We sell electronic toys under our own brand and have them made under contract. For next autumn we need a remote control, programmable toy robot that fires foam rings, for children from five.

1. 100,000 a year. Factory cost at most 16 US dollars with remote and rings, without cells.
2. It drives forward and back, turns, steps with alternate feet, swings its arms, dances, talks and records a voice. It covers 1 m of hard floor in at most 10 s.
3. It fires our existing foam rings: 45 mm across, hole 16 mm, 5 mm thick, under 1 g. It holds nine and fires at least one a second. Each leaves with less than 0.08 J.
4. Fifteen commands on an infrared remote of at most 120 x 65 mm, and eight on the robot's body, for building a programme. Eyes and chest light up.
5. Height 330 to 410 mm. At most 270 mm wide with the arms hanging, and 160 mm deep. At most 1.4 kg with cells, remote and rings.
6. The head turns at least 35 degrees each way under power. By hand, the arms rise from hanging to at least 90 degrees forward, and the elbows bend at least 80. Forcing head or arm breaks nothing.
7. Children will lift it by the head or one arm, which must carry its whole weight.
8. It stays upright and drives on ramps of up to 5 degrees.
9. AA cells (IEC LR6, up to 14.5 x 50.5 mm), 7.5 V nominal in the robot, to suit our sound electronics. A reversed cell does no harm. Battery covers need a tool and keep their screws (EN 71-1, EN IEC 62115).
10. The maker moulds plastics and assembles by hand. Moulds may have side cores in one direction only. Every shell must reopen with a screwdriver.

The designer's answer:

**What the brief loads**

1. I size everything for 1.4 kg, or 14 N. A 5 degree ramp takes 14 x sin 5 = 1.2 N, and rolling drag perhaps 0.7 N more. Lifting puts 14 N through a neck, shoulder, elbow or wrist. A level arm of about 60 g, with its centre 55 mm out, asks 0.03 N m of the shoulder.

**Stepping without walking**

2. The feet roll. A true walker must shift its weight over one foot: 14 N x 50 mm = 0.7 N m at a hip, six times what a small toy gearbox gives. One motor for both feet would be cheaper but couldn't steer. So each foot has its own motor and two 28 mm tyres. Two hard toe rollers per foot skid in turns.

3. The hips have no motor. Driving the feet in turn swings the legs 8 degrees each way, and a rocker between the hips sends one leg forward as the other goes back. Each leg is a parallelogram: an acetal link, 82 mm between eyes, runs 20 mm behind the hip and ankle axes and keeps the sole level. Two eyes with 0.1 mm play leave 0.2 / 20 rad = 0.6 degrees of free pitch.

4. The arms borrow the legs' swing. A rod joins a 15 mm hip lever to an 8 mm shoulder lever on the other side of its axis, so the arm swings about 15 degrees against its leg. Two shoulder motors would do the same for two more gearboxes.

**One gearbox, four jobs**

5. Feet, neck and ring feeder share one gearbox, so one set of moulds makes four drives. A 130-size motor drives three stages of 10 to 32 teeth and one of 9 to 26: 95 to 1. The drivers limit its current to 0.5 A, half of stall.

| Drive | Needs | Gives |
|---|---|---|
| Foot | 1.9 N on the ramp | 0.0007 x 95 x 0.9^4 = 0.044 N m, or 3.1 N at the tyre |
| Neck | about 0.025 N m, friction and a 0.1 s start | 0.16 N m after a further 11 to 45 stage |
| Feeder | about 2 N to push a ring into the rollers | 0.044 / 0.010 = 4.4 N |

6. The last gear is module 0.6 and 4.5 mm wide. At the current limit its teeth carry 0.112 N m / 7.8 mm = 14 N, about 24 MPa, and 48 at an outright stall. Acetal yields at about 65 MPa, and at rated torque the teeth see only 9, so the feet need no clutch against their own motors. Wheels forced by hand are still to be tested. Neck and feeder need one: a child can force the head, and a jammed ring would otherwise take the crank's full 11 N. Their clutches are moulded spring arms that lift out of grooves, at about 0.19 and 0.08 N m.

7. Shafts are 2.5 mm steel in greased moulded bores, stepped to 2 mm knurled ends. Each step stops what is pressed on, so no gauge is needed.

**Throwing a soft ring, but not too hard**

8. A spring plunger needs cocking and a latch for every shot. A spinning roller needs neither. Two driven rollers could send the ring out at full surface speed: 18 m/s at the motor's free 12,500 rpm, or 0.13 J for 0.78 g. I drive one side only. Against an idler the ring also rolls, and I expect 5 to 9 m/s, or about 0.03 J at most, and 0.04 J for a ring of 1 g, against the limit of 0.08. At 9,000 rpm the tyre alone stores about 0.09 J, so the motor needn't supply the shot's energy at once.

9. Roller and idler leave 43 mm for a 45 mm ring. Nine rings stack to 45 mm in a tube under a lid in the crown. A chest magazine would lower the weight, but would need a lift to the mouth. A crank of 10 mm throw pushes out the lowest ring at 95 a minute.

**Joints that children force**

10. The shoulder is a sprung tooth over moulded ridges. It should slip at 0.12 to 0.17 N m, four times the arm's weight. At rest it stays bent by 0.9 mm, so its grip after creep has to be measured. Stops lie at -10 and 105 degrees, between arm and torso, so an arm forced to its end doesn't load the rods.

11. The elbow holds by a wave washer and bends 0 to 90 degrees. The washer's 30 N rub on two faces about 4.6 mm out: at a friction of 0.2 that is about 0.055 N m, more than the whole arm asks of the shoulder. Its axis leans 15 degrees, so a straight arm clears the thigh.

12. The neck is a hollow 25 mm acetal journal with flanges inside head and torso. They carry the lift.

**Cells, keys and leads**

13. Five AA cells in series give 7.5 V, behind a screwed door in the back. Only a cell's pip fits the 6 mm gap between two guards in front of each plus plate, so a reversed cell makes no contact. Switch, 2 A fuse and a MOSFET follow in the plus lead.

14. All 23 keys press carbon pills onto boards through silicone mats. The smoked visor hides the infrared receiver and passes its light.

15. Leads run through the hollow hip cranks and the neck, with slack at each pivot. The battery plug has a 2.5 mm pitch and the others 2 mm, so it fits no other socket.

**Making it**

- Shells are injection-moulded ABS, 1.5 to 2 mm thick. It takes screws and glue and keeps its colour unpainted. At this volume steel moulds pay.
- Gears, cranks, links and detents are acetal, which runs against ABS and steel and springs back. Clear pieces are polycarbonate, with wider screw pilots because it crazes.
- Screws lie in wells along the mould's opening direction. Only foot cover, rear head shell, lid, neck journal and hip crank need side cores, each in one direction.
- Shins, feet and hip pads serve both sides. Thighs and arms are handed.
- Axles are cold-headed steel, contacts stamped stainless spring strip, rings die-cut EVA foam.
- Bought parts include five motors, speaker, microphone, switches, plain pins, wave washers, inserts and 89 tapping screws.

**Putting it together**

1. Build the four gearboxes. Fit drives, rollers and covers to the soles.
2. Close the arms round shoulder shafts, knuckles and fists.
3. Build the launcher on its deck, and close the head round it and the neck.
4. Fit contacts, switch, neck drive, hip shaft, hip frame and main board to the back shell, and arc, belt, keys and keypad to the front.
5. Lay in the hip cranks and hang the feet on the hip shaft by their links, in full view. Add rocker, rods, arms and head, plug in, and check the plugs.
6. Glue half a hip pad to each thigh shell. Close chest, thighs and shins, then fit the cells.

For service the chest comes off with six screws. The keypad ribbon has a loop, so the chest can lie beside the robot. The upper arms' screws face the torso, so the arms have to be lifted out before they open. Trims are glued or staked on. Only the hip pads cross a seam, the thigh's. In one piece they would have to be prised off before it opens, so each is split there, with a gap of 0.2 mm and one half glued to each shell.

**Check against the brief**

1. Cost: not costed; the maker's quotes have to show 16 dollars or less before moulds are ordered. The shared gearbox, motorless hips and shoulders, and two-sided pieces serve it; 89 screws work against it.
2. 1 m in 10 s: met with both feet driving, 0.14 m/s or 7 s. Stepping is slower: 23 mm a step. The arms swing 15 degrees with the steps. Dances have yet to be programmed. Turning, stepping and voice are to be tested.
3. Rings: nine held, 1.6 a second, met. Energy is to be tested.
4. Keys and lights: met; building a programme rests on firmware still to be written. The remote is 106 x 58 mm.
5. Size: met at 368 mm high, about 239 wide and 132 deep. Mass: the budget is 950 g plus seven cells of 23 g, 1.11 kg. The pieces add up to nearer 1.25 kg, over budget but inside 1.4; to be weighed.
6. Movement: met, with 40 degrees at the neck, 105 at the shoulder and 90 at the elbow. Forcing is to be tested.
7. Lifting: to be tested.
8. Ramp: drive torque met, stability to be tested. The launcher makes the head heavy, and facing uphill the toes should lift at 8 to 10 degrees. Heel skids then catch the robot.
9. Voltage, reversed cells and captive door screws: met by design. The largest cell fits, in a bay 55.4 mm long with rows 15 mm apart. Tests to the standards remain.
10. Side cores: met. Reopening with a screwdriver: met. At the thighs that takes hip pads split along the seam, at the price of two more pieces to fit.

Trade-offs that the buyer has yet to agree to: a fully raised, fully bent arm touches the head. With the shoulder set behind the vertical and the elbow bent, the thumb can brush the hip. An arm set straight down shortens the stride, as it swings 15 degrees but stops at -10; a full stride needs the arm set one notch, 7.5 degrees, forward, or that stop moved past -15. Five head plugs are alike, and so are the three lower motor plugs, most of them on red and black leads. So each plug's leads need a sleeve with the number printed beside its socket, by which all are to be checked before the torso closes. Neither sleeves nor numbers are in the model yet.

design.py (build123d, millimetres) builds the pieces and their assembly, and ends with product, the parts list, where each made piece names the folder of its shop programs. Its other words: bodies: what moves as one, the first standing still; joins: how the copies of a body hold; joints: a tree, each at 0 in the pose drawn; stops: copies that meet at the end of a range; loops: pins that close a linkage; couples: gears, screws, belts and cables; rolls: how it runs on the floor; cables: drawn only; order: each copy with the way it comes from, and how far; show: about six seconds of the product at work; along: threaded on before the wire is fixed; beside: lies by the product; bends: pressed aside as the other moves; yearly: how many are made in a year; spec: the ratings, loads, sizes and flows of such a product; drives: what moves each axis; tools: tool points with their payload. Part 1 of 4:

FILE: design.py
"""Disc-firing remote control toy robot. It faces -y; +x is its left hand."""
import math
from bisect import bisect
from functools import cache
from itertools import accumulate

from build123d import *


# ---------------------------------------------------------------- axes and pose
LEG_X = 50
ANKLE_Z, KNEE_Z, HIP_Z, SHOULDER_Z = 56, 98, 138, 229
HIP_SWING, NECK_SWING, ELBOW_RANGE, RAISE_RANGE = 8, 40, 90, (-10, 105)
LID_OPEN, LID_RANGE = 90, 212  # open for loading, and laid over against the head
UPPER_ARM = 57  # shoulder to elbow
ELBOW_X, ELBOW_SPLAY, ELBOW_TWIST = 84, 15, 6  # the elbow's axis leans, so that a straight arm hangs clear of the thigh
HEAD_TURN = -12
ARM_RAISE = {-1: 7.5, 1: 82.5}  # right, left
ELBOW_BEND = {-1: 70, 1: 57}

# ---------------------------------------------------------------- mouldings in general
WALL, RIB, DRAFT, PIN_DRAFT = 1.8, 1.5, 0.6, 1
PLAY = 0.2  # of a running fit
TRIM, TRIM_GAP = 1.7, 0.2  # a trim's face and its back, above the shell that it lies on

# ---------------------------------------------------------------- head: rows are (x, bottom, top, back, front, fullness)
HEAD_HALF = ((0, 262.5, 366, -53, 53, 2.8), (10, 262.6, 365.3, -52.6, 52.6, 2.8), (20, 263, 363, -51.4, 51.4, 2.8), (31, 264.3, 358.7, -48.6, 48.6, 2.7), (45, 268, 351, -42.5, 42.5, 2.45), (58, 274.7, 341, -33, 33, 2))
EAR_X, EAR_Z, EAR_D, EAR_CAP_D, EAR_RING_H, EAR_CAP_H, EAR_STEP, EAR_RIBS = 56.5, 308, 68, 45, 13, 16, 3.5, 10
VISOR_HALF = [(0, 349.3), (12.7, 350.9), (27.1, 357.3), (39.3, 353.6), (46.5, 342.5), (50.6, 326.3), (51.8, 312), (49.3, 299), (40.3, 289), (20.5, 285), (0, 283.7)]  # (x, z) at y = -VISOR_Y
VISOR_Y, VISOR_Z, VISOR_PROUD = 40, 316, 0.3  # its edge leans toward the point (0, VISOR_Y, VISOR_Z)
MOUTH_W, MOUTH_H, MOUTH_Z = 50, 8, 304.5
EYE_X, EYE_Z, EYE_D = 22.5, 330, 22
EYE_RINGS = (9.5, 16.5)
LID_HALF = [(0, -23), (14, -20), (26, -10), (31, 7), (27.5, 23), (15, 33.5), (0, 36)]
LID_PIN, LID_TAB_W, LID_KNUCKLE_D, LID_LUG_W = (45.5, 354.3), 16, 5.4, 3.2  # (y, z)
LID_PIN_D, LID_PIN_L, LID_BORE, LID_RING, LID_GAP = 2, 24, 1.97, (2, 1.5), 1.15  # an O-ring in each gap brakes the lid

# ---------------------------------------------------------------- torso: rows are (z, half width, front, back, fullness behind and before)
TORSO = ((111.5, 23.5, -24, 23, 2.8), (127, 27.7, -31, 29.5, 3.6), (140, 32.5, -34.5, 32.5, 3.6), (153, 37, -35, 33.5, 3.3), (161, 39.5, -34.5, 33.5, 3), (168, 37.5, -34.5, 33, 3), (175, 40.5, -38, 34.5, 3),
         (185, 45, -42.3, 37, (3, 3.2)), (197, 48.5, -44, 39, (3, 3.3)), (212, 50, -44.3, 40, (3, 3.3)), (230, 50.5, -43.5, 40, (3, 3.1)), (259.5, 49, -40, 38, 2.8))
PELVIS_DOME, CHEST_DOME = 7, 17
TORSO_WALL = 2
BARREL_D, BARREL_X = 50, 57
BEAD_X, BEAD_H = 50.5, 1  # the cuff round each barrel
NECK_D, NECK_TOP = 59, 262
BELLY_HALF = [(53, 206.5), (28, 203.6), (26.3, 195), (21, 186), (12, 179), (15, 173), (15.5, 166), (53, 169)]  # the hollow below the chest plate
BELLY_DEPTH = 1.6
ARC_Z, ARC_R, ARC_ANGLE, ARC_W = 199, 46.5, 54, (10.6, 7.6)  # its width in the middle and at the ends
FACET, FACET_STEP = (2.6, 0.5), 4.4  # the diamonds in its back: across and deep, degrees apart
KEYS_Z, KEY_FACE = 204.5, -45.6
CENTRE_KEY_D, LETTER_KEY_D, LETTER_KEY_R, LETTER_KEY_ANGLES = 20, 12, 20.7, (43, 90, 137)
CURVED_KEY_R, CURVED_KEY_SPAN, CURVED_KEY_ANGLES = (16.7, 23.3), 38, (-6.5, -62.5, -117.5, -173.5)
BELT_HALF = [(0, 166), (20, 169.3), (46, 173), (46, 164.5), (19, 161), (15.5, 158.5), (13.8, 150), (9.5, 141), (0, 137.8)]
BUCKLE_HALF = [(0, 158.5), (7.8, 158.5), (7.6, 151), (5.3, 145), (0, 143)]
BUCKLE_RIM = 3

# ---------------------------------------------------------------- arms, hanging from their axes: rows are (z, half depth, inner, outer, fullness)
ARM_SEAM, FOREARM_SEAM = 75, 82  # x of the partings
BALL_X0, BALL_X1, BALL_D = 57.6, 90.5, 50
ARM_TUBE = ((-44, 13.3, 70, 97.5, 2.3), (-30, 12.8, 65.3, 91.3, 2.3), (-21, 12.3, 63, 86.3, 2.3), (-14, 12, 62, 82.5, 2.3))
ARM_END, ARM_BEVEL = -38, 18.7  # the tube ends square on the knuckle; its outer side is cut back to this far from the elbow's axis
TONGUE_D, TONGUE_W, TONGUE_TOP = 22, 14, 20.5
TENON_HALF, TENON_Z, TENON_DEPTH, TENON_TAPER, TENON_RIB_Z = 9, (-41.2, -22.8), 9, 17.5, (-27.5, -26)  # its taper outdoes the elbow's lean, so both pieces leave their moulds
FOREARM = ((-52, 18, 63, 102.5, 2.4), (-42, 20, 64, 106.5, 2.4), (-32, 20.8, 65, 108.3, 2.4), (-21, 20.3, 66, 108.3, 2.4), (-9, 17.3, 66.5, 105, 2.6), (16, 16, 66.5, 102, 2.8))
CUFF = [(55, -34.5), (115, -52.5), (115, -70), (55, -70)]  # (x, z): the cuff runs on over the back of the hand
ELBOW_DOME = 15
FOREARM_PLATE = [(0, -3), (8, -5), (14, -15), (16, -30), (14, -45), (0, -53)]  # (y, z)
FIST_BACK, KNUCKLES, FIST_HALF, FIST_X = -39, -74, 19.5, (63, 97)
FINGER_PITCH, FINGER_RELIEF = 8, 1.8
THUMB = ((-67, 1, 12, 58), (-58, 0, 13, 58.5), (-48, 1, 12, 61))  # (z, from, to, crown)

# ---------------------------------------------------------------- legs, about their own middle: rows are (z, inner, outer, half depth, fullness)
THIGH = ((80, -15.5, 15.5, 18, 3.4), (90, -15.5, 15.5, 18, 3.4), (KNEE_Z - 2, -12.3, 12.3, 18.3, 3.4), (101, -12.8, 13, 18.8, 3.4), (108, -17.5, 18.5, 19.8, 3), (115, -18.6, 20, 21, 2.8), (122, -18.3, 19.8, 21.5, 2.8),
         (132, -16.3, 18.8, 22, 2.8), (141, -13.8, 17.3, 22, 2.8), (159, -11.5, 15.5, 21, 2.6))
THIGH_DOME = 12
THIGH_BACK = (28, 2.3)  # depth and fullness behind the seam, where the link runs
HIP_FLARE = ((-27, 111.5, 155, 21), (-22, 114, 154.5, 19.5), (-16, 116.5, 153.5, 17.8), (-9, 119, 152, 16), (-2, 122, 149, 13))  # rows (x, bottom, top, half depth)
HIP_FLARE_EDGE = [(-27.6, 110), (-9.7, 158)]  # (x, z): it follows the pelvis
KNEE_SEAM_Z, SEAM = 100, (1.2, 0.5)  # a styled seam's width and depth
HIP_PAD = [(0, 150), (9, 145), (12.5, 136), (10, 126.5), (0, 123.5), (-10, 126.5), (-12.5, 136), (-9, 145)]  # (y, z)
SHIN = ((33, 37, -33, 33, 2.6), (47, 35.5, -32, 32.5, 2.6), (59, 32, -29.5, 32, 2.6), (72, 27, -26, 31.5, 2.7), (84, 24.3, -24.5, 31.3, 2.8), (106.5, 23.5, -22.5, 31, 2.8))  # (z, half width, front, back, fullness)
SHIN_DOME = 9
SHIN_ARCH = [(0, 46.5), (18, 45), (30, 41), (40, 34.5)]
KNEE_NOTCH = [(13, 96.5), (13.8, 100.5), (20.5, 106.5), (20.5, 112)]
KNEE_RAYS = ((9, 99), (6, 13), (-34, -10, 14))  # grooves beside the knee: their centre, radii and angles
SHIN_PLATE = [(0, 68), (9, 67), (15, 62), (17.5, 52), (18, 30), (0, 30)]  # (y, z)
KNEE_CAP = [(0, 94), (11, 93.6), (16, 89), (14.5, 81), (8, 77.3), (0, 76.5)]
FOOT = ((2, 40, -76, 56, (4, 2.6)), (9, 39.5, -75.3, 55.7, (4, 2.6)), (16, 38.7, -72.5, 55.2, (4, 2.6)), (22, 37.5, -66.5, 54.6, (4, 2.6)), (28, 35.8, -56.5, 53.4, (4, 2.6)), (32, 33.8, -48, 51, (3.8, 2.6)), (41, 31, -41, 46, (3.4, 2.6)))
FOOT_DOME = 6
ANKLE_COLLAR = ((35, 28.5, -27, 27, 2.6), (47.5, 27.5, -26.5, 26.5, 2.6))
INSTEP_HALF = [(0, -45), (10, -43.3), (17, -37), (19, -28), (17, -18), (0, -14)]  # (x, y): the tongue of the shoe
BAND_HALF = [(0, -57.5), (13, -54), (22, -43), (26, -27), (46, -8), (46, -38), (38, -42), (31.4, -49.3), (22, -61), (11, -66.8), (0, -68.3)]  # (x, y)
BAND_LOW = [(-80, 21), (-52, 21), (-46, 20), (-42, 15.5), (-40, 7), (5, 7)]  # (y, z)

# ---------------------------------------------------------------- screws and their posts
SCREW, SMALL_SCREW, WASHER_SCREW = (2.6, 8), (2.2, 6.5), (2.6, 6)
WASHER_D = 8
BOSS_D, PILOT, SMALL_BOSS_D, SMALL_PILOT, CLEAR = 5.5, 2.1, 4.8, 1.7, 2.9
PC_PILOT, SMALL_PC_PILOT = 2.2, 1.85  # wider, as polycarbonate crazes
DOOR_THREAD, DOOR_SCREW_L, INSERT_D, INSERT_L, RETAINER = 3, 6, 4, 4, (6, 0.5)  # a captive M3 screw in a brass insert
TUBE_D, WELL_D, FLOOR, LIP = 8.2, 5.4, 2, 0.8  # a screw lies down a well, whose lip locates the boss of the other shell
PEG_D = 3
HEAD_POSTS = [(side * x, z, meet) for side in (-1, 1) for x, z, meet in ((43, 283, -14), (50, 333, -11))]  # (x, z, y where the shells meet)
TORSO_POSTS = [(side * x, z, meet) for side in (-1, 1) for x, z, meet in ((10, 119.3, -4), (38, 196, -17), (41, 243, -10))]
THIGH_POSTS = [(7.5, 113, LIP), (7.5, 147.5, LIP)]
KNEE_POST_Z = 87
SHIN_POSTS = [(side * x, z, -3) for side in (-1, 1) for x, z in ((7.2, KNEE_POST_Z), (23, 57))]
FOOT_POSTS = [(side * x, y, 15) for side in (-1, 1) for x, y in ((24, -28), (12, 47.5))]  # (x, y, z)
ARM_POSTS = [(-8.3, 8.3, ARM_SEAM - LIP), (0, -31.5, ARM_SEAM - LIP)]  # (y, z, x)
FOREARM_POSTS = [(0, 0, 84), (0, -22, 87)]
FIST_POSTS = [(6, -57, FOREARM_SEAM - LIP)]

# ---------------------------------------------------------------- the gearbox of feet, neck and feeder: shafts along z, parted at y = 0
MODULE, PINION, WHEEL, SHIFT, BACKLASH = 0.5, 10, 32, 0.4, 0.1  # the first three stages
LAST_MODULE, LAST_PINION, LAST_WHEEL, LAST_W = 0.6, 9, 26, 4.5  # the output's teeth bear 24 MPa at the current limit, and 48 if the motor stalled outright
NECK_MODULE, NECK_PINION_TEETH, NECK_TEETH, NECK_SHIFT = 0.7, 11, 45, 0.3  # contact ratio 1.46, and 1.14 with all play of the bearings taken up
CENTRES = MODULE * (PINION + WHEEL) / 2
STAGES = [*[(PINION, WHEEL)] * 3, (LAST_PINION, LAST_WHEEL)]
RATIO = math.prod(wheel / pinion for pinion, wheel in STAGES)
WHEEL_W, PINION_W, GEAR_STEP, FIRST_GEAR = 2.4, 3.2, 2.9, 1.8
OUTPUT_GEAR_Z = FIRST_GEAR + 3 * GEAR_STEP
PINION_Z = 2.2  # the stub of its gate clears the motor's boss
SHAFT_D, RUNNING_BORE, END_D, TIGHT_BORE, LEAD_IN = 2.5, 2.62, 2, 1.96, 0.3  # a shaft steps down to knurled ends, and what is pressed on stops at the step
HUB_D, HUB_END, GEAR_PIN_Z, GEAR_PIN_L = 4.5, 0.85, 0.2, 18  # the output gear's hub runs in the box's wall, and ends so far outside it
PIN_SEAT_END, PIN_SEAT_FLOOR = GEAR_PIN_Z + GEAR_PIN_L + 0.1, 0.6  # the gear pin lies between the motor's can and the floor of a boss on the end wall
BOX_X, BOX_Z, BOX_HALF, BOX_WALL = (-11.8, 31.5), (-26.6, 17.3), 10.4, 1.4
BOX_MOUNTS, BOX_SCREW, BOX_PIPS, BOX_FLOOR = [(-6.6, 10), (26.9, -20)], (15.1, -12), [(-1.5, 6.5), (21, -5.5)], 1.4
MOTOR_D, MOTOR_FLATS, MOTOR_L, MOTOR_BOSS, MOTOR_TAG_X, MOTOR_SHAFT_L = 20.1, 15.1, 25, 6.1, 6.6, 9  # 130 size
MOTOR_RPM, MOTOR_RATED, MOTOR_STALL, STAGE_EFFICIENCY = 9000, 0.0007, 0.0036, 0.9
STALL_AMPS, LIMIT_AMPS = 1, 0.5  # the drivers chop each geared motor's current at the limit
AXLE_Z, OUTPUT_Z = (sum(BOX_Z) / 2 - 29, sum(BOX_Z) / 2 + 29), (BOX_Z[0] - 0.4, 25)
HUB_Z = (BOX_Z[0] - HUB_END, BOX_Z[1] + HUB_END)  # where the wheels, the neck's pinion and the feeder's clutch stop

# ---------------------------------------------------------------- feet and hips
TYRE_D, TYRE_W, RIM_D, FLANGE, TRACK, AXLE_Y = 28, 4.4, 22, 1.2, 24.2, 32  # TRACK: x of a wheel's inner face
ROLLER_D, ROLLER_W, ROLLER_X, ROLLER_Y, ROLLER_PIN_L = 14, 6, 11, -52, 32
SOLE_Z = (2, 3.6)
SKID_X, SKID_Y, SKID_Z, SKID_LEAD_IN = 3, (46, 55.8), 0.6, 0.8  # two skids under each heel land as soon as the toes lift, and the cover's rim backs them
LINK_Y, LINK_T, LINK_W, LINK_EYE, PIVOT_PLAY = 20, 4, 9, 10.5, 0.1  # the link's two eyes leave the body 0.6 degrees of free pitch
ROD_W, ROD_EYE = 7, 7.4
LUG_X, OUTER_LUG_X, SHIN_RIB_X, LUG_REACH = (2.3, 5), (7.6, 10), (5.1, 10.3, 14.9), 5
ANKLE_PIN, LINK_PIN, HIP_SHAFT_D, HIP_SHAFT_L = (3, 30), (4, 10), 5, 109
LEAD_HOLE = ((0, -11), 8)  # the plug of a foot's leads passes it
BAND_PEGS, PAD_PEGS = [(0, -63), (-25, -50), (25, -50)], (130, 142)
CRANK_D, CRANK_BORE, CRANK_X, CRANK_KEY, CRANK_KEY_X = 12, 8, (9, 46.5), (11, 18), (42, 44.4)
CRADLE_X, LEVER_X, ROD_X = (17.3, 19.5), (19.7, 22.7), (23, 25.8)
HIP_LEVER, SHOULDER_LEVER, LEVER_W, LEVER_PIN = 15, 8, 8, 4
FINGER_X, ROCKER_Y, ROCKER_HALF, ROCKER_W = 12, (-17.5, -14.5), 16.3, 10.6
ROCKER_SLOT = 4.6  # a crank's finger tilts in it by the hip's swing
FRAME_Y, FRAME_SCREWS = (7.5, 9.5), [(-15, 126.5), (15, 126.5)]

# ---------------------------------------------------------------- shoulders, elbows and wrists
SHOULDER_D, SHOULDER_LEVER_X, SPIGOT_D, SPIGOT_FLATS = 13, (26, 28.5), 9, 6
DETENT_X, DETENT_R, DETENT_W, DETENT_PITCH, DETENT_H = (60.6, 62.2), 19, 12, 7.5, 1  # it slips at 0.12 to 0.17 N m
DETENT_TOOTH = 1.7  # long enough to press with the arm's end play taken up
SHOULDER_STOP_R, SHOULDER_STOP_SPAN = (17, 21), 18
WASHER_GAP = 0.6
WRIST_Z, WRIST_W, WRIST_T = (-34.2, -32), 18, 3

# ---------------------------------------------------------------- inside the torso
JOURNAL_D, JOURNAL_BORE, JOURNAL_FLATS, JOURNAL_Z, HEAD_FLOOR = 25, 18, 22, (245.3, 268), 265.6
NECK_RIB_Z, NECK_GEAR_Z, JOURNAL_PLAY = (252.2, 254), (247.5, 251), 0.15
CLUTCH_ANGLES, CLUTCH_ARM, CLUTCH_T, CLUTCH_LIFT, CLUTCH_FLANK = (45, 135, 225, 315), 46, 1.5, 0.4, 40  # the arms' length is in degrees
CLUTCH_SLIP = 0.19  # N m: four arms of 3.5 N
GROMMET, GROMMET_GAP, GROMMET_Z = (10.4, 19.2, 4), 4, 257  # bore, outside, thickness
NECK_PINION_ANGLE, NECK_BOX_Z = 126, 226.7
CELL_D, CELL_L, CELL_GRAMS, CELL_PITCH, CELLS = 14.5, 50.3, 23, 15, 5  # AA cell, IEC LR6
BAY_Z, BAY_FLOOR, BAY_HALF, BAY_DEPTH = 193, 28, 27.7, 15
PACK_HALF, PACK_Z, DOOR_T, DOOR_SCREW = 30.2, (145, 241), 1.8, 42
CONTACT_T, CONTACT_W, CONTACT_TAG, CONTACT_LEG, CONTACT_R = 0.2, 7, (4, 4.5), 13.5, 0.8
CONTACT_BENDS, CONTACT_RUNS, CONTACT_FREE = (161, 38), (9, 1.6), -15  # the shortest cell, 49.2, bends the tongue by 1.1, the longest by 2.4
GUARD_GAP, GUARD_W, GUARD_PROUD, GUARD_H = 6, 2.5, 1, 9.5  # only a cell's pip, at most 5.5 across and at least 1 high, reaches the plate between two guards
GUARD_LAP, GUARD_GROOVE = 1, 0.3  # each edge of a contact's leg lies so far behind a guard, in a groove so wide
PLUS_W, CONTACT_WEB = GUARD_GAP + 2 * GUARD_LAP, (9.8, 12.8)
SWITCH_Z, SWITCH_Y, SWITCH_HOLES, SWITCH_TRAVEL, SWITCH_LEVER = 131, 22.4, 15, 3, 12
KEY_SEAT, KEY_FLANGE, KEY_STEM, KEY_TRAVEL, KEYPAD_Y, BOARD_T = -38, 1, 2, 0.8, -30.5, 1.6
PILL_D, PILL_T = 3, 0.5  # the conductive pill under each key
KEYPAD_HOLES = [(side * x, z) for side in (-1, 1) for x, z in ((21.5, 183), (11.5, 235))]
KEYPAD_HALF = [(25.5, 179), (27.5, 190), (27.5, 241.5), (15, 247.3), (6, 248)]
KEY_MAT_HALF = [(17, 180), (25.5, 187.5), (25.5, 222), (19.5, 225), (19.5, 239.5)]
ARC_LAMPS, ARC_STAKES = (-32, -16, 0, 16, 32), (-50, 50)
MAIN_Y, MAIN_SIZE, MAIN_Z = 2.5, (43, 82), 194  # in the back shell, with its sockets toward the open chest
MAIN_HOLES = [(side * 17.8, z) for side in (-1, 1) for z in (163, MAIN_Z)]
POLE_PITCH = 2
JST = {"PH": (POLE_PITCH, 8), "EH": (2.5, 8.1)}  # a series' pitch, and its height with the plug in
SOCKETS = {"right foot": (-11.4, 157.5, 2), "neck": (-4.2, 157.5, 2), "battery": (3.6, 157.5, 2), "left foot": (11.4, 157.5, 2), "eyes": (-13, 224.5, 4), "keypad": (4, 224.5, 8),
           "speaker": (-15, 231.5, 2), "microphone": (-7.5, 231.5, 2), "home": (0, 231.5, 2), "launch": (7.5, 231.5, 2), "feed": (15, 231.5, 2)}  # (x, z, poles)
SERIES = {**dict.fromkeys(SOCKETS, "PH"), "battery": "EH"}  # the battery's plug fits no other socket
KEYPAD_WIRES_Z, EYE_WIRES_Z, REMOTE_WIRES = 241.5, 320, (15, 56)
BELT_PEGS = [(-24, 165.5), (24, 165.5), (0, 140.5)]

# ---------------------------------------------------------------- inside the head
DISC_D, DISC_HOLE, DISC_T = 45, 16, 5
DECK_Z, ROOF_Z = (300, 302), (308, 309.8)
MAGAZINE_Y, MAGAZINE_BORE, MAGAZINE_TOP = 10, 48.5, 355
NIP_Y, LAUNCH_X, IDLER_X, IDLER_D = -12, 35.5, -30.5, 18  # the gap is 2 less than a disc
CHUTE_END = -45
DECK_SCREWS = [(side * x, y) for side in (-1, 1) for x, y in ((31, 10), (29, -35))]
DECK_TABS, DECK_TAB_Y = [(-42, 294), (42, 294)], (22, 24)
CLAMP_SPAN = 14.5
FEED_AXIS, FEED_BOX_X, FEED_THROW = (10, 282.5), 4.4, 10  # (y, z)
FEED_HUB_D, FEED_FLANGE, CRANK_Z, CRANK_BEAM, CRANK_LIFT = 10, (12, 1), (17.7, 20.9, 23.9), (18, 1), 0.3  # CRANK_Z: along the gearbox's shaft; a beam's span and thickness
FEED_SLIP = 0.08  # N m: two beams of 7 N, bent to a strain of 1.1%
FEEDER_X, FEEDER_Y, FEEDER_Z, YOKE_X, FEEDER_TAIL = (-26, 4), (6, 41.5), (296, 298), (-24, -21.3), 12
FEED_LAG = 0.9  # the feeder's lost motion in its fork, bearings and guides
PAWL_W, PAWL_H, PAWL_Y = 6, 3.2, MAGAZINE_Y + MAGAZINE_BORE / 2 + FEED_LAG + 0.4  # at home it stands behind the magazine's wall, so that every disc drops in front of it
FEEDER_SCREWS = [(-29, 6.5), (7, 13)]
HOME_SCREW = (17, 31)  # the feeder presses the leaf by 2.2, less its lost motion
HOME_HALF, HOME_PLAY, HOME_RIB_Y, HOME_RIB_H = 4, 0.1, (35, 41), 1.7  # half the switch's width, and the two ribs that keep it from turning
VISOR_LUGS = [(0, 345, -36.6, 353.2), (-16, 288.5, -40.6, 280), (16, 288.5, -40.6, 280)]  # (x, z, y of the seat, z of the root)
EYE_BAR_Y, EYE_SCREWS, EYE_BOARD, EYE_BOARD_Z = (-38.2, -37), [(-5.5, 333.5), (5.5, 333.5)], (56, 20), 328
SPEAKER_D, SPEAKER_Y, SPEAKER_Z = 40, 46, 318
MIC_D, MIC_H, MIC_Y, MIC_Z = 6, 2.7, -33, 275  # behind the hole in the chin

# ---------------------------------------------------------------- remote control, standing upright, and the spare discs
REMOTE_AT, DISCS_AT = (205, -110), (142, -110)
REMOTE_HEAD_Z, REMOTE_HEAD_R, REMOTE_FOOT, REMOTE_CORNER = 77, 28.5, 16.5, 5
REMOTE_FACE, REMOTE_BACK, REMOTE_WALL = -8, 17.6, 1.6
REMOTE_RING = (43, 58, 4)  # bore, outside, height
REMOTE_OVALS = [(-13, 43.5, -22), (0, 41.5, 0), (13, 43.5, 22), (-13, 33, -22), (0, 31.3, 0), (13, 33, 22)]  # (x, z, slant)
REMOTE_ROUNDS, REMOTE_BAR_Z, REMOTE_ARROW_R = [(-10.7, 22), (0, 22), (10.7, 22)], 12.3, 13.3
REMOTE_POSTS = [(side * x, z, LIP) for side in (-1, 1) for x, z in ((8, 4.6), (14.3, 92))]
REMOTE_BAY_Z, REMOTE_DOOR_SCREW = 48, 33
REMOTE_BOARD_HALF = [(10, 7.9), (15, 11.5), (23.5, 60), (23.5, 84), (11, 88.5), (11, 100.5)]
REMOTE_PEGS = [(-18.5, 51.5), (18.5, 51.5)]
REMOTE_PROPS = [(side * x, z) for side in (-1, 1) for x, z in ((7, 27), (7, 50), (9.5, 67.5))]
REMOTE_SKIRT, REMOTE_WEB, REMOTE_STUD = (0.7, 1.2), 0.6, 1  # each key stands on a thin skirt: how far it spreads and rises, its thickness, the room for it
REMOTE_LAMP, REMOTE_RAYS = ((0, 47.2), 2), (10.5, 20)  # the window of the lamp that shows a key is down; the grooves between the arrows

# ---------------------------------------------------------------- shapes that the pieces are built from
X, Y, Z = Vector(1, 0, 0), Vector(0, 1, 0), Vector(0, 0, 1)
ADD, CUT, KEEP = Mode.ADD, Mode.SUBTRACT, Mode.INTERSECT
BOTH = (-1, 1)
FRONT, BACK = BOTH
UPRIGHT = Plane((0, 0, 0), x_dir=Z, z_dir=Y)  # rows (z, x0, x1, y0, y1), parted front from back
ACROSS = Plane((0, 0, 0), x_dir=X, z_dir=-Y)  # rows (x, z0, z1, -y1, -y0), parted front from back
HANGING = Plane((0, 0, 0), x_dir=Z, z_dir=X)  # rows (z, -y1, -y0, x0, x1), parted inner from outer


def point(axis, along, u, v):
    """A place by its height along an axis and its two other coordinates, in the order x, y, z."""
    return Vector(along, u, v) if axis.X else Vector(u, along, v) if axis.Y else Vector(u, v, along)


def polar(radius, degrees, centre=(0, 0)):
    return centre[0] + radius * math.cos(math.radians(degrees)), centre[1] + radius * math.sin(math.radians(degrees))


def paired(half):
    """A symmetric outline from its right half."""
    return [*half, *((-u, v) for u, v in half[::-1] if u)]


def block(x0, x1, y0, y1, z0, z1):
    return Solid.make_box(abs(x1 - x0), abs(y1 - y0), abs(z1 - z0), Plane((min(x0, x1), min(y0, y1), min(z0, z1))))


def peg(axis, root, tip, at, d, draft=DRAFT):
    """A pin, boss or bore along an axis, d across at its root; a negative draft widens it toward its tip."""
    place, length = Plane(point(axis, root, *at), z_dir=axis * math.copysign(1, tip - root)), abs(tip - root)
    return Solid.make_cone(d / 2, d / 2 - length * math.tan(math.radians(draft)), length, place) if draft else Solid.make_cylinder(d / 2, length, place)


def turned(axis, at, profile):
    """A profile of (radius, height) revolved about an axis."""
    face = Face(Wire.make_polygon([point(axis, h, at[0] + r, at[1]) for r, h in profile]))
    return Solid.revolve(face, 360, Axis(point(axis, 0, *at), axis))


def inset(outline, by):
    """An outline moved inward."""
    turn = math.copysign(1, sum(a[0] * b[1] - b[0] * a[1] for a, b in zip(outline, [*outline[1:], outline[0]])))
    moved = []
    for k, here in enumerate(outline):
        a, b = (Vector(*here) - Vector(*outline[k - 1])).normalized(), (Vector(*outline[(k + 1) % len(outline)]) - Vector(*here)).normalized()
        shift = Z.cross(a + b) * (turn * by / max(1 + a.dot(b), 0.3))
        moved.append((here[0] + shift.X, here[1] + shift.Y))
    return moved


def contour(axis, along, outline, corners=None, like=None):
    """A closed outline across an axis. With corners, curves run through the points between those named; like: the outline whose spacing it shares."""
    points, like = [point(axis, along, *p) for p in outline], like or outline
    if corners is None:
        return Wire.make_polygon(points)
    if not corners:
        return Wire([Edge.make_spline(points, periodic=True, parameters=[0, *accumulate(math.dist(a, b) for a, b in zip(like, [*like[1:], like[0]]))])])
    runs = [range(a, b + 1) for a, b in zip(corners, [*corners[1:], corners[0] + len(points)])]
    return Wire([Edge.make_spline([points[k % len(points)] for k in run]) if len(run) > 2 else Edge.make_line(points[run[0]], points[run[1] % len(points)]) for run in runs])


def prism(axis, root, tip, outline, draft=DRAFT, corners=None):
    """An outline drawn along an axis, narrowing toward its tip."""
    if not draft:
        return Solid.extrude(Face(contour(axis, root, outline, corners)), axis * (tip - root))
    narrow = inset(outline, abs(tip - root) * math.tan(math.radians(draft)))
    ends = [contour(axis, root, outline, corners), contour(axis, tip, narrow, corners, outline)]
    if corners is not None:
        return Solid.make_loft(ends, ruled=True)
    a, b = ([point(axis, h, *p) for p in flat] for h, flat in ((root, outline), (tip, narrow)))
    sides = [Face(Wire.make_polygon([a[k - 1], a[k], b[k], b[k - 1]])) for k in range(len(a))]
    return Solid(Shell([*sides, *map(Face, ends)])).fix()


def rib(axis, root, tip, u0, u1, v0, v1, draft=DRAFT):
    """A wall or pocket of four sides along an axis, at size at its root."""
    return prism(axis, root, tip, [(u0, v0), (u1, v0), (u1, v1), (u0, v1)], draft)


def stadium(axis, root, tip, a, b, d, draft=0):
    """A bar or slot with round ends at a and b."""
    angle = math.degrees(math.atan2(b[1] - a[1], b[0] - a[0]))

    def wire(along, r):
        p = [point(axis, along, *polar(r, angle + turn, end)) for end, turns in ((b, (-90, 0, 90)), (a, (90, 180, 270))) for turn in turns]
        return Wire([Edge.make_three_point_arc(*p[:3]), Edge.make_line(p[2], p[3]), Edge.make_three_point_arc(*p[3:]), Edge.make_line(p[5], p[0])])

    if not draft:
        return Solid.extrude(Face(wire(root, d / 2)), axis * (tip - root))
    return Solid.make_loft([wire(root, d / 2), wire(tip, d / 2 - abs(tip - root) * math.tan(math.radians(draft)))], ruled=True)


def sector(axis, root, tip, r0, r1, a0, a1):
    """Part of a ring about an axis, between two angles."""
    p = [point(axis, root, *polar(r, a)) for r, a in ((r1, a0), (r1, (a0 + a1) / 2), (r1, a1), (r0, a1), (r0, (a0 + a1) / 2), (r0, a0))]
    outline = Wire([Edge.make_three_point_arc(*p[:3]), Edge.make_line(p[2], p[3]), Edge.make_three_point_arc(*p[3:]), Edge.make_line(p[5], p[0])])
    return Solid.extrude(Face(outline), axis * (tip - root))


def section(x, y0, y1, z0, z1, n, mid, slope, side):
    """The outline across X at x: y0 to y1 wide at height mid, z0 to z1 high. n: 2 an ellipse, 3 full; both halves lean in from mid by slope."""
    y, half, edges = (y0 + y1) / 2, (y1 - y0) / 2, []
    for high, power in zip((z1 - mid, z0 - mid), n):
        lean = min(slope * abs(high), 0.6 * half)
        turns = [k * math.pi / 120 for k in range(121)]
        rise = [abs(math.sin(t)) ** (2 / power) if 0 < k < 120 else 0 for k, t in enumerate(turns)]
        fine = [(x, y + (half - lean * r) * math.copysign(abs(math.cos(t)) ** (2 / power), math.cos(t)), mid + high * r) for t, r in zip(turns, rise)]
        run = [0, *accumulate(map(math.dist, fine, fine[1:]))]
        spots = [(bisect(run, s := run[-1] * k / 10) - 1, s) for k in range(1, 10)]
        points = [Vector(fine[0]), *(Vector(fine[i]) + (Vector(fine[i + 1]) - Vector(fine[i])) * ((s - run[i]) / (run[i + 1] - run[i])) for i, s in spots), Vector(fine[-1])]
        ways = [Vector(0, -lean, way * high).normalized() * (run[-1] / 10) for way in (1, -1)]
        edges.append(Edge.make_spline(points, ways, parameters=list(range(11)), scale=False))
    return Wire([edges[side < 0], Edge.make_line((x, y0, mid), (x, y1, mid))] if side else edges)


def rounded(row, depth):
    """Rows that close an end in a dome over depth."""
    x, y0, y1, z0, z1, n, mid = row
    y = (y0 + y1) / 2
    return [(x + depth * (0.88 * (1 - math.sqrt(1 - f * f)) + 0.12 * f), y + (y0 - y) * f, y + (y1 - y) * f, mid + (z0 - mid) * f, mid + (z1 - mid) * f, n, mid) for f in (0.04, 0.12, 0.2, 0.3, 0.4, 0.5, 0.6, 0.7, 0.8, 0.87, 0.93, 0.97, 0.99, 1)]


def even(rows, count):
    """Rows at even steps, on curves that pass through the given ones and never overshoot them."""
    flat = [(*r[:5], *(r[5] if isinstance(r[5], tuple) else (r[5], r[5])), r[6]) for r in rows]
    steps = [math.hypot(b[0] - a[0], max(abs(v - u) for u, v in zip(a[1:5], b[1:5]))) for a, b in zip(flat, flat[1:])]
    rates = [[(v - u) / h for u, v in zip(a, b)] for a, b, h in zip(flat, flat[1:], steps)]
    slopes = [rates[0], *([2 * p * q / (p + q) if p * q > 0 else 0 for p, q in zip(a, b)] for a, b in zip(rates, rates[1:])), rates[-1]]
    out = []
    for i in range(count):
        s, k = i * sum(steps) / (count - 1), 0
        while k < len(steps) - 1 and s > steps[k]:
            s, k = s - steps[k], k + 1
        t, h = s / steps[k], steps[k]
        r = [(1 + 2 * t) * (1 - t) ** 2 * a + t * (1 - t) ** 2 * h * p + t * t * (3 - 2 * t) * b + t * t * (t - 1) * h * q for a, b, p, q in zip(flat[k], flat[k + 1], slopes[k], slopes[k + 1])]
        out.append((*r[:5], (r[5], r[6]), r[7]))
    return out


@cache
def skin(rows, wall=0.0, side=0, at=UPRIGHT, start=0, end=0, count=14, draft=2.0):
    """A smooth solid through rows (x, y0, y1, z0, z1, n[, mid]) on the plane at, or what lies a wall inside it. start, end: the depth of a dome that closes that end.
    side gives one half; a half that is a wall inside reaches past the parting and past an open end, so that a shell is the one less the other."""
    rows = [(*r[:6], r[6] if len(r) > 6 else 0) for r in rows]
    if wall:
        near = [(rows[max(k - 1, 0)], rows[min(k + 1, len(rows) - 1)]) for k in range(len(rows))]
        rows = [(r[0], *(r[i] + wall * math.hypot(1, (b[i] - a[i]) / (b[0] - a[0])) * (1 if i % 2 else -1) for i in range(1, 5)), *r[5:]) for r, (a, b) in zip(rows, near)]
    for way, depth in ((1, start), (-1, end)):
        first, *rest = rows[::way]
        first = (first[0] + way * (wall if depth else -abs(wall) / 8), *first[1:])
        rows = [*(rounded(first, way * (depth - wall)) if depth else [first]), *rest][::way]
    rows = [(*r[:6], r[6] - side * abs(wall) / 8) for r in even(rows, count)]
    near = [(rows[max(k - 1, 0)], rows[min(k + 1, len(rows) - 1)]) for k in range(len(rows))]
    steep = [min(math.hypot(1, max(abs(b[1] - a[1]), abs(b[2] - a[2])) / (b[0] - a[0])), 3) for a, b in near]
    return Solid.make_loft([at * section(*r, math.tan(math.radians(draft)) * s, side) for r, s in zip(rows, steep)])


def half_space(axis, at, side, reach=500):
    return rib(axis, at, at + side * reach, -reach, reach, -reach, reach, 0)


def mirrored(shape):
    with BuildPart() as other_hand:
        add(shape.mirror(Plane.YZ))
    return other_hand.part


def boss(axis, tip, root, at, d=BOSS_D, pilot=PILOT):
    """A boss for a tapping screw, cored down to its root."""
    return peg(axis, tip, root, at, d, -DRAFT) - peg(axis, tip, root, at, pilot + 0.05, 0.5)


def small_boss(axis, tip, root, at):
    return boss(axis, tip, root, at, SMALL_BOSS_D, SMALL_PILOT)


def bosses(axis, posts, way, reach=32):
    """The bosses of a shell whose screws come from the side way."""
    return [boss(axis, meet, meet - way * reach, at) for *at, meet in posts]


def tubes(axis, posts, way, reach=62):
    return [peg(axis, meet - way * LIP, meet + way * reach, at, TUBE_D, -PIN_DRAFT) for *at, meet in posts]


def wells(axis, posts, way, grow=0, reach=65):
    return [peg(axis, meet + way * (FLOOR - grow), meet + way * reach, at, WELL_D + 2 * grow, -PIN_DRAFT) for *at, meet in posts]


def well_holes(axis, posts, way):
    """Each well, its screw hole, and the seat for the boss."""
    seats = [peg(axis, meet - way * 2 * LIP, meet, at, BOSS_D + PLAY, 0) for *at, meet in posts]
    return [*wells(axis, posts, way), *seats, *(peg(axis, meet - way * LIP, meet + way * 2 * FLOOR, at, CLEAR, 0) for *at, meet in posts)]


def proud(solids, axis, seam, side):
    """What of these stands beyond the parting of the shell on that side."""
    return [beyond for solid in solids if (beyond := solid & half_space(axis, seam, -side))]


def facing(axis, along, at, way=1):
    """The place of a screw or pin whose own z points that way along an axis."""
    return Plane(point(axis, along, *at), z_dir=axis * way).location


def post_screws(axis, posts, way):
    return [facing(axis, meet + way * FLOOR, at, way) for *at, meet in posts]


def gear_face(teeth, shift, module=MODULE):
    """Involute spur teeth of 20 degrees, the first on +x. A wheel's teeth keep their thickness from the base circle down."""
    pitch, pressure = module * teeth / 2, math.radians(20)
    base, root, tip = pitch * math.cos(pressure), pitch - module * (1.25 - shift), pitch + module * (1 + min(shift, 0.25))

    def half(r):
        roll = math.acos(min(base / r, 1))
        thick = module * (math.pi / 2 + 2 * shift * math.tan(pressure)) - BACKLASH / 2
        return math.degrees(thick / (2 * pitch) + math.tan(pressure) - pressure - math.tan(roll) + roll)

    low = max(base, root)
    radii, foot, edges = (low, (low + tip) / 2, tip), half(low) * (low / root if shift < 0 else 1), []
    for k in range(teeth):
        mid = 360 * k / teeth
        up, down = [polar(r, mid - half(r)) for r in radii], [polar(r, mid + half(r)) for r in radii[::-1]]
        gap = [down[-1], *([polar(root, mid + foot), polar(root, mid + 360 / teeth - foot)] if root < low else []), polar(low, mid + 360 / teeth - half(low))]
        edges += [Edge.make_three_point_arc(*up), Edge.make_line(up[-1], down[0]), Edge.make_three_point_arc(*down), *map(Edge.make_line, gap, gap[1:])]
    return Face(Wire(edges))


def press_bore(mouth, end):
    """Along z, for a knurled shaft that enters at the mouth."""
    r = TIGHT_BORE / 2
    return turned(Z, (0, 0), [(0, mouth), (r + LEAD_IN, mouth), (r, mouth + math.copysign(LEAD_IN, end - mouth)), (r, end), (0, end)])


# ---------------------------------------------------------------- the skin: each link's outer body, or what lies a wall inside it
def centred(rows):
    """Full rows from rows (x, half width, ...) of a symmetric body."""
    return tuple((x, -half, half, *rest) for x, half, *rest in rows)


def head_skin(wall, side=0):
    rows = (*((-x, *rest) for x, *rest in HEAD_HALF[:0:-1]), *HEAD_HALF)
    return skin(rows, wall, -side, ACROSS, count=13)


@cache
def head_body(wall, side):
    """Flat at each end, where the ears lie."""
    return head_skin(wall, side) & rib(Y, -side * 2, side * 60, wall - EAR_X, EAR_X - wall, 250, 380)


def torso_skin(wall, side):
    return skin(centred(TORSO), wall, side, UPRIGHT, PELVIS_DOME, CHEST_DOME, 36)


@cache
def torso_body(wall, side):
    """Pelvis and chest, with the shoulder barrels and the neck."""
    half = rib(Y, -side * wall / 8, side * 40, wall - BARREL_X, BARREL_X - wall, 150, NECK_TOP - wall)
    with BuildPart() as body:
        add(torso_skin(wall, side))
        if side == FRONT:
            hollow = prism(Y, -50, -6 + wall, inset(BELLY_HALF, -wall - 0.4), corners=[0, 1, 4, 6, 7])
            add([half - torso_skin(wall + BELLY_DEPTH, side) for half in (hollow, hollow.mirror(Plane.YZ))], mode=CUT)
        else:
            add(rib(Y, BAY_FLOOR + BAY_DEPTH - wall, 0, wall - PACK_HALF, PACK_HALF - wall, PACK_Z[0] + wall, PACK_Z[1] - wall, -DRAFT))  # battery pack
        r, cuff_x = BARREL_D / 2 - wall, BEAD_X + wall / 2
        barrel = paired([(cuff_x, r), (cuff_x + BEAD_H, r + BEAD_H), (BARREL_X - BEAD_H, r + BEAD_H), (BARREL_X + 1, r - 0.5), (BARREL_X + 1, 0)])
        add(turned(X, (0, SHOULDER_Z), [(radius, x) for x, radius in barrel]) & half)
        add(peg(Z, NECK_TOP - 18, NECK_TOP + 1, (0, 0), NECK_D - 2 * wall, 0) & half)
    return body.part


def ball(wall, side):
    """The shoulder: a drum toward the torso, a dome outside."""
    r, seam = BALL_D / 2 - wall, ARM_SEAM - side * wall / 8
    with BuildPart() as half:
        with BuildSketch():
            with BuildLine():
                if side > 0:
                    Polyline((BALL_X1 - wall, 0), (seam, 0), (seam, r))
                    Bezier((seam, r), (seam + 0.55 * (BALL_X1 - wall - seam), r - 1.2), (BALL_X1 - wall, 0.55 * r), (BALL_X1 - wall, 0))
                else:
                    Polyline((seam, r), (seam, 0), (BALL_X0 + wall, 0), (BALL_X0 + wall, r - 1.4), (BALL_X0 + wall + 0.8, r - 0.6), close=True)
            make_face()
        revolve(axis=Axis.X)
    return half.part.rotate(Axis.X, 90)


def elbow_place(side):
    """In the hanging arm: the knuckle, and the straight forearm."""
    return Pos(side * ELBOW_X, 0, -UPPER_ARM) * Rot(0, -side * ELBOW_SPLAY, 0) * Rot(0, 0, -side * ELBOW_TWIST) * Pos(-side * FOREARM_SEAM, 0, 0)


@cache
def upper_arm_body(wall, side):
    """The ball, and a tube that ends on the knuckle."""
    tube = skin(tuple((*row, ARM_SEAM) for row in centred(ARM_TUBE)), wall, side, HANGING, 0, 0, 14) & rib(X, ARM_SEAM - side, ARM_SEAM + side * 30, -20, 20, ARM_END + wall, 0)
    return ball(wall, side) + (tube & elbow_place(1) * half_space(Z, ARM_BEVEL + wall, 1) if side == OUTER else tube)


def forearm_body(wall, side):
    return skin(tuple((*row, FOREARM_SEAM) for row in centred(FOREARM)), wall, side, HANGING, 0, ELBOW_DOME, 18)


@cache
def fist_body(wall, side):
    """Four curled fingers side by side; inside, the wall is smooth."""
    rows = []
    for k in range(-3, 4):
        y, gap = k * FINGER_PITCH / 2, FINGER_RELIEF * (k % 2 == 0 or wall > 0)
        rows += [(y, KNUCKLES + gap + y * y / 70, FIST_BACK - y * y / 40, FIST_X[0] + gap + y * y / 160, FIST_X[1] - y * y / 120, 2.7, FOREARM_SEAM)]
    rows = ((-FIST_HALF, *rows[0][1:]), *rows[1:-1], (FIST_HALF, *rows[-1][1:]))
    hand = skin(rows, wall, side, Plane((0, 0, 0), x_dir=Y, z_dir=X), 7.5, 7.5, 16 if wall else 40)
    if side > 0:
        return hand
    return hand + skin(tuple((z, a, b, crown, 80, 2.2, 72) for z, a, b, crown in THUMB), wall, side, HANGING, 5, 5, 16)


def thigh_skin(wall, side, even_depth=False):
    rows = tuple((z, x0, x1, -half, *((half, n) if even_depth else (THIGH_BACK[0], (THIGH_BACK[1], n)))) for z, x0, x1, half, n in THIGH)
    return skin(rows, wall, side, UPRIGHT, 0, THIGH_DOME, 32)


@cache
def thigh_body(wall, side):
    """The thigh, with the flare that meets the pelvis."""
    flare = skin(tuple((x, z0, z1, -half, half, 2.4) for x, z0, z1, half in HIP_FLARE), wall, -side, ACROSS, count=8)
    (x0, z0), (x1, z1) = HIP_FLARE_EDGE
    return thigh_skin(wall, side) + (flare & prism(Y, -side, side * 30, inset([(x0, z0), (20, z0 - 9), (20, z1 + 9), (x1, z1)], wall)))


def shin_body(wall, side):
    return skin(centred(SHIN), wall, side, UPRIGHT, 0, SHIN_DOME, 22)


def foot_skin(wall):
    return skin(centred(FOOT), wall, 0, UPRIGHT, 0, FOOT_DOME, 36, 0)


@cache
def foot_body(wall):
    """The shoe, with the collar that rises into the shin."""
    return foot_skin(wall) + skin(centred(ANKLE_COLLAR), wall, 0, UPRIGHT, 0, 5, 16, 0).rotate(Axis.Z, 180)


def visor_outline(margin=0):
    outline = inset(paired(VISOR_HALF), -margin)
    return Solid.make_loft([contour(Y, y, [(x * size, VISOR_Z + (z - VISOR_Z) * size) for x, z in outline], [2, len(outline) - 2]) for y in (-60, -20) for size in [(VISOR_Y - y) / (2 * VISOR_Y)]], ruled=True)


def arc_outline(root, tip):
    """The chest arc: a bent bar that narrows to round ends."""
    def wire(y, less):
        middle, r = (width / 2 - less for width in ARC_W)
        ends = [polar(ARC_R, 90 + way * ARC_ANGLE, (0, ARC_Z)) for way in BOTH]
        p = [polar(ARC_R + (r if way else middle), 90 + way * ARC_ANGLE, (0, ARC_Z)) for way in (-1, 0, 1)] + [polar(r, 180 + ARC_ANGLE, ends[1])]
        p += [polar(ARC_R - (r if way else middle), 90 + way * ARC_ANGLE, (0, ARC_Z)) for way in (1, 0, -1)] + [polar(r, -ARC_ANGLE, ends[0])]
        return Wire([Edge.make_three_point_arc(*(point(Y, y, *p[(k + j) % 8]) for j in range(3))) for k in (0, 2, 4, 6)])

    return Solid.make_loft([wire(root, 0), wire(tip, abs(tip - root) * math.tan(math.radians(DRAFT)))], ruled=True)


def leg_place(side):
    return Pos(side * LEG_X, 0, 0)


def arm_place(side):
    return Pos(0, 0, SHOULDER_Z) * Rot(-ARM_RAISE[side], 0, 0)


def forearm_place(side):
    return arm_place(side) * elbow_place(side) * Rot(-ELBOW_BEND[side], 0, 0)


HEAD = Rot(0, 0, HEAD_TURN)


# ---------------------------------------------------------------- gearbox
def gearbox_seats(grow=0):
    """Half-round seats in the walls, for output shaft, output gear, motor, gear pin and the motor's tags."""
    return [peg(Z, BOX_Z[0] - 1, OUTPUT_GEAR_Z, (2 * CENTRES, 0), RUNNING_BORE + 2 * grow, 0), peg(Z, BOX_Z[1] - 2, BOX_Z[1] + 1, (2 * CENTRES, 0), HUB_D + RUNNING_BORE - SHAFT_D + 2 * grow, 0),
            peg(Z, BOX_Z[0] - 1, FIRST_GEAR, (0, 0), MOTOR_BOSS + 0.1 + 2 * grow, 0), peg(Z, -1, PIN_SEAT_END, (CENTRES, 0), SHAFT_D + 0.04 + 2 * grow, 0),
            *(peg(Z, BOX_Z[0] - 1, -MOTOR_L + 1, (side * MOTOR_TAG_X, 0), 3.4 + 2 * grow, 0) for side in BOTH)]

def gearbox_tray(side):
    """Either half: a tray with the motor's cradle, the partition and thrust pads for the gears."""
    floor, (x0, x1), (z0, z1) = side * (BOX_HALF - BOX_WALL), BOX_X, BOX_Z
    pin_boss = SHAFT_D / 2 + BOX_WALL
    with BuildPart() as tray:
        add(rib(Y, 0, side * BOX_HALF, x0, x1, z0, z1))
        add(rib(Y, 0, floor, x0 + BOX_WALL, x1 - BOX_WALL, z0 + BOX_WALL, z1 - BOX_WALL), mode=CUT)
        add(rib(Y, floor, 0, x0 + 0.7, x1 - 0.7, 0.05, FIRST_GEAR - 0.15))
        add([rib(Y, floor, side * (MOTOR_FLATS / 2 + 0.05), -6, 6, z, z + RIB) for z in (-17, -6)])
        add(rib(Y, floor, 0, 2 * CENTRES - 1.9, 2 * CENTRES + 2.6, 1, FIRST_GEAR + GEAR_STEP - 0.1))
        add(rib(Y, floor, 0, CENTRES - 2.6, CENTRES + 2.6, OUTPUT_GEAR_Z + LAST_W + 0.1, z1 - 0.7))
        add(rib(Y, 0, side * pin_boss, CENTRES - pin_boss, CENTRES + pin_boss, z1 - 0.5, PIN_SEAT_END + PIN_SEAT_FLOOR))
        add([peg(Y, 0, floor, at, TUBE_D, -DRAFT) for at in BOX_MOUNTS])
        add(gearbox_seats(), mode=CUT)
        add([peg(Y, -BOX_HALF, BOX_HALF, at, CLEAR, 0) for at in BOX_MOUNTS], mode=CUT)
        add(gearbox_sockets(side), mode=CUT)
    return tray.part


def gearbox_sockets(side, grow=0):
    """The base takes the two bosses that carry it; the lid takes their screws."""
    return [peg(Y, side * (BOX_FLOOR - grow), side * (BOX_HALF + 1), at, BOSS_D + PLAY / 2 + 2 * grow, -DRAFT) for at in BOX_MOUNTS]


def make_gearbox_base():
    with BuildPart() as base:
        add(gearbox_tray(-1))
        add(bosses(Y, [(*BOX_SCREW, LIP)], 1, BOX_HALF - BOX_WALL + LIP))
    return base.part


def make_gearbox_lid():
    post = [(*BOX_SCREW, LIP)]
    with BuildPart() as lid:
        add(gearbox_tray(1))
        add(tubes(Y, post, 1, BOX_HALF - BOX_WALL - LIP))
        add(well_holes(Y, post, 1), mode=CUT)
        add([peg(Y, BOX_HALF - 0.5, NECK_PINION[1] - MAIN_Y, at, PEG_D) for at in BOX_PIPS])  # on the neck's gearbox they back the main board, where its plugs go in
    return lid.part


def make_pinion():
    """Pressed on until its hub and the motor's shaft meet the ram together."""
    length = MOTOR_SHAFT_L - PINION_Z
    with BuildPart() as pinion:
        extrude(gear_face(PINION, SHIFT), PINION_W)
        add(peg(Z, PINION_W, length, (0, 0), 3.8))
        add(press_bore(0, length), mode=CUT)
    return pinion.part


def cluster(pinion, length):
    with BuildPart() as gear:
        extrude(gear_face(WHEEL, -SHIFT), WHEEL_W)
        extrude(pinion, length)
        Cylinder(RUNNING_BORE / 2, 20, mode=CUT)
    return gear.part


def make_cluster_gear():
    return cluster(gear_face(PINION, SHIFT), WHEEL_W + PINION_W)


def make_long_cluster():
    return cluster(gear_face(LAST_PINION, SHIFT, LAST_MODULE), GEAR_STEP + LAST_W)


def make_output_gear():
    """Its hub is a journal, and the stop of what is pressed on next."""
    length, shoulder = HUB_Z[1] - OUTPUT_GEAR_Z, BOX_Z[1] - BOX_WALL - OUTPUT_GEAR_Z - 0.3
    with BuildPart() as gear:
        extrude(gear_face(LAST_WHEEL, -SHIFT, LAST_MODULE), LAST_W)
        add(peg(Z, LAST_W, WHEEL_W, (0, 0), 11) - peg(Z, WHEEL_W, LAST_W, (0, 0), HUB_D + 1.5, 0), mode=CUT)
        add([peg(Z, WHEEL_W, shoulder, (0, 0), HUB_D + 1.5, 0), peg(Z, shoulder, length, (0, 0), HUB_D, 0)])
        add(press_bore(0, length), mode=CUT)
    return gear.part


def steel_pin(d, length):
    with BuildPart() as pin:
        Cylinder(d / 2, length, align=(Align.CENTER, Align.CENTER, Align.MIN))
        chamfer(pin.edges().filter_by(GeomType.CIRCLE), d / 10)
    return pin.part


def shaft_profile(length, body):
    """(radius, height) of a shaft that has its full size between the heights body, and knurled ends beyond."""
    r, end, (low, high) = SHAFT_D / 2, END_D / 2, body
    first = [(end - LEAD_IN, 0), (end, LEAD_IN), (end, low), (r, low)] if low else [(r - LEAD_IN, 0), (r, LEAD_IN)]
    return [(0, 0), *first, (r, high), (end, high), (end, length - LEAD_IN), (end - LEAD_IN, length), (0, length)]


SHAFTS = {  # length, and the heights of its two steps
    "axle": (AXLE_Z[1] - AXLE_Z[0], (HUB_Z[0] - AXLE_Z[0], OUTPUT_GEAR_Z - AXLE_Z[0])),
    "output": (OUTPUT_Z[1] - OUTPUT_Z[0], (0, OUTPUT_GEAR_Z - OUTPUT_Z[0])),
    "roller": (ROLLER_PIN_L, (ROLLER_PIN_L / 2 - ROLLER_X, ROLLER_PIN_L / 2 + ROLLER_X)),
}


def stepped_shaft(kind):
    with BuildPart() as shaft:
        with BuildSketch(Plane.XZ):
            Polygon(*shaft_profile(*SHAFTS[kind]), align=None)
        revolve(axis=Axis.Z)
    return shaft.part


def make_wheel_axle():
    return stepped_shaft("axle")


def make_output_shaft():
    return stepped_shaft("output")


def make_roller_pin():
    return stepped_shaft("roller")


def make_hip_shaft():
    return steel_pin(HIP_SHAFT_D, HIP_SHAFT_L)


# ---------------------------------------------------------------- feet
FOOT_BOX = Plane((-sum(BOX_Z) / 2, AXLE_Y - 2 * CENTRES, TYRE_D / 2), x_dir=Y, z_dir=X).location


def mounts(box):
    """The tips of the two bosses that carry a gearbox at that place."""
    return [(box * Pos(x, -BOX_FLOOR, z)).position for x, z in BOX_MOUNTS]


def make_wheel():
    """Also the launcher's roller."""
    hub = (HUB_Z[1] - HUB_Z[0]) / 2 - TRACK
    with BuildPart() as wheel:
        with BuildSketch(Plane.XZ):
            Polygon((0, hub), (2.4, hub), (2.5, 0), (RIM_D / 2 + 1.2, 0), (RIM_D / 2 + 1.15, FLANGE), (RIM_D / 2, FLANGE), (RIM_D / 2 - 0.08, FLANGE + TYRE_W), (RIM_D / 2 - 1.3, FLANGE + TYRE_W),
                    (RIM_D / 2 - 1.4, RIB), (2.6, RIB), (2.5, TYRE_W + 0.4), (0, TYRE_W + 0.4), align=None)
        revolve(axis=Axis.Z)
        add([press_bore(hub, TYRE_W), press_bore(TYRE_W + 0.4, 0)], mode=CUT)
    return wheel.part


def make_tyre():
    """90 Shore A, and stretched by 2.5%: twice what the launcher's top speed widens it by."""
    with BuildPart() as tyre:
        with BuildSketch():
            Circle(TYRE_D / 2)
            Circle(RIM_D / 2 - 0.28, mode=CUT)
        extrude(amount=TYRE_W)
        fillet(tyre.edges().filter_by(GeomType.CIRCLE).group_by(SortBy.RADIUS)[-1], 0.6)
    return tyre.part


def cupped_roller(d, width, bore):
    with BuildPart() as roller:
        with BuildSketch(Plane.XZ):
            Polygon((bore / 2, LEAD_IN), (bore / 2 + LEAD_IN, 0), (d / 2 - 0.5, 0), (d / 2 - 0.06, 0.5), (d / 2, width), (d / 2 - RIB, width), (d / 2 - RIB - 0.1, RIB), (bore / 2 + RIB + 0.1, RIB), (bore / 2 + RIB, width), (bore / 2, width), align=None)
        revolve(axis=Axis.Z)
    return roller.part


def make_toe_roller():
    return cupped_roller(ROLLER_D, ROLLER_W, TIGHT_BORE)


def sole_outline():
    _, half, toe, heel, fullness = FOOT[0]
    room = WALL + 0.5
    return Face(UPRIGHT * section(SOLE_Z[0], room - half, half - room, toe + room + 0.6, heel - room, fullness, 0, 0, 0))


def make_sole():
    z0, z1 = SOLE_Z
    with BuildPart() as sole:
        extrude(sole_outline(), z1 - z0, dir=Z)
        add([rib(Z, z0, SKID_Z, side * SKID_X, side * (SKID_X + RIB), *SKID_Y, PIN_DRAFT) for side in BOTH])
        chamfer(sole.edges().filter_by(Axis.X).group_by(Axis.Z)[0], SKID_LEAD_IN)
        add([peg(Z, meet + LIP, z1, at, TUBE_D, -DRAFT) for *at, meet in FOOT_POSTS])
        add([boss(Z, tip.Z, z1, (tip.X, tip.Y)) for tip in mounts(FOOT_BOX)])
        for side in BOTH:
            add(rib(Z, z1, ROLLER_D / 2, side * (ROLLER_X - 2.2), side * (ROLLER_X - 0.2), ROLLER_Y - 4, ROLLER_Y + 4))  # lower half of the roller's bearing
            add(rib(Z, z1, z1 + 4, side * 5, side * (5 + RIB), ROLLER_Y + 8, -4))
            add(block(side * (TRACK - 0.8), side * (TRACK + FLANGE + TYRE_W + 0.8), AXLE_Y - 10.5, AXLE_Y + 10.5, 0, z1), mode=CUT)
            add(block(side * (ROLLER_X - 0.2), side * (ROLLER_X + ROLLER_W + 0.8), ROLLER_Y - 7, ROLLER_Y + 7, 0, z1), mode=CUT)
        add(peg(X, -ROLLER_X, ROLLER_X, (ROLLER_Y, ROLLER_D / 2), RUNNING_BORE, 0), mode=CUT)
        add(well_holes(Z, FOOT_POSTS, -1), mode=CUT)
    return sole.part


def ankle_holes():
    return [peg(X, -OUTER_LUG_X[1] - 1, OUTER_LUG_X[1] + 1, (y, ANKLE_Z), d - 0.04, 0) for y, (d, _) in ((0, ANKLE_PIN), (LINK_Y, LINK_PIN))]


def make_foot_cover():
    inside, roof = bosses(Z, FOOT_POSTS, -1), ANKLE_COLLAR[-1][0]
    inside += [rib(Z, 34, ROLLER_D / 2, side * (ROLLER_X - 2.3), side * (ROLLER_X - 0.1), ROLLER_Y - 4, ROLLER_Y + 4, 0.55) for side in BOTH]
    inside += [rib(Z, roof, FOOT[-1][0] - 1, side * (LUG_X[1] + 0.4), side * (LUG_X[1] + 0.4 + RIB), -30, 30) for side in BOTH]  # they back the lugs
    with BuildPart() as cover:
        add(foot_body(0))
        add(foot_skin(-0.8) & prism(Z, 30, roof, paired(INSTEP_HALF), corners=[]))
        add([rib(Z, roof - 5.5, ANKLE_Z + LUG_REACH, side * x0, side * x1, -LUG_REACH, y + LUG_REACH) for side in BOTH for (x0, x1), y in ((LUG_X, LINK_Y), (OUTER_LUG_X, 0))])
        add(foot_body(WALL) - inside, mode=CUT)
        add([*ankle_holes(), peg(X, -ROLLER_X, ROLLER_X, (ROLLER_Y, ROLLER_D / 2), RUNNING_BORE, 0)], mode=CUT)
        add([peg(Z, 15, 45, at, PEG_D + 0.1, 0) for at in BAND_PEGS], mode=CUT)
        add(peg(Z, 40, 50, *LEAD_HOLE, 0), mode=CUT)
    return cover.part


def below_band():
    return prism(X, -60, 60, [*BAND_LOW, (BAND_LOW[-1][0], -20), (BAND_LOW[0][0], -20)], 0)
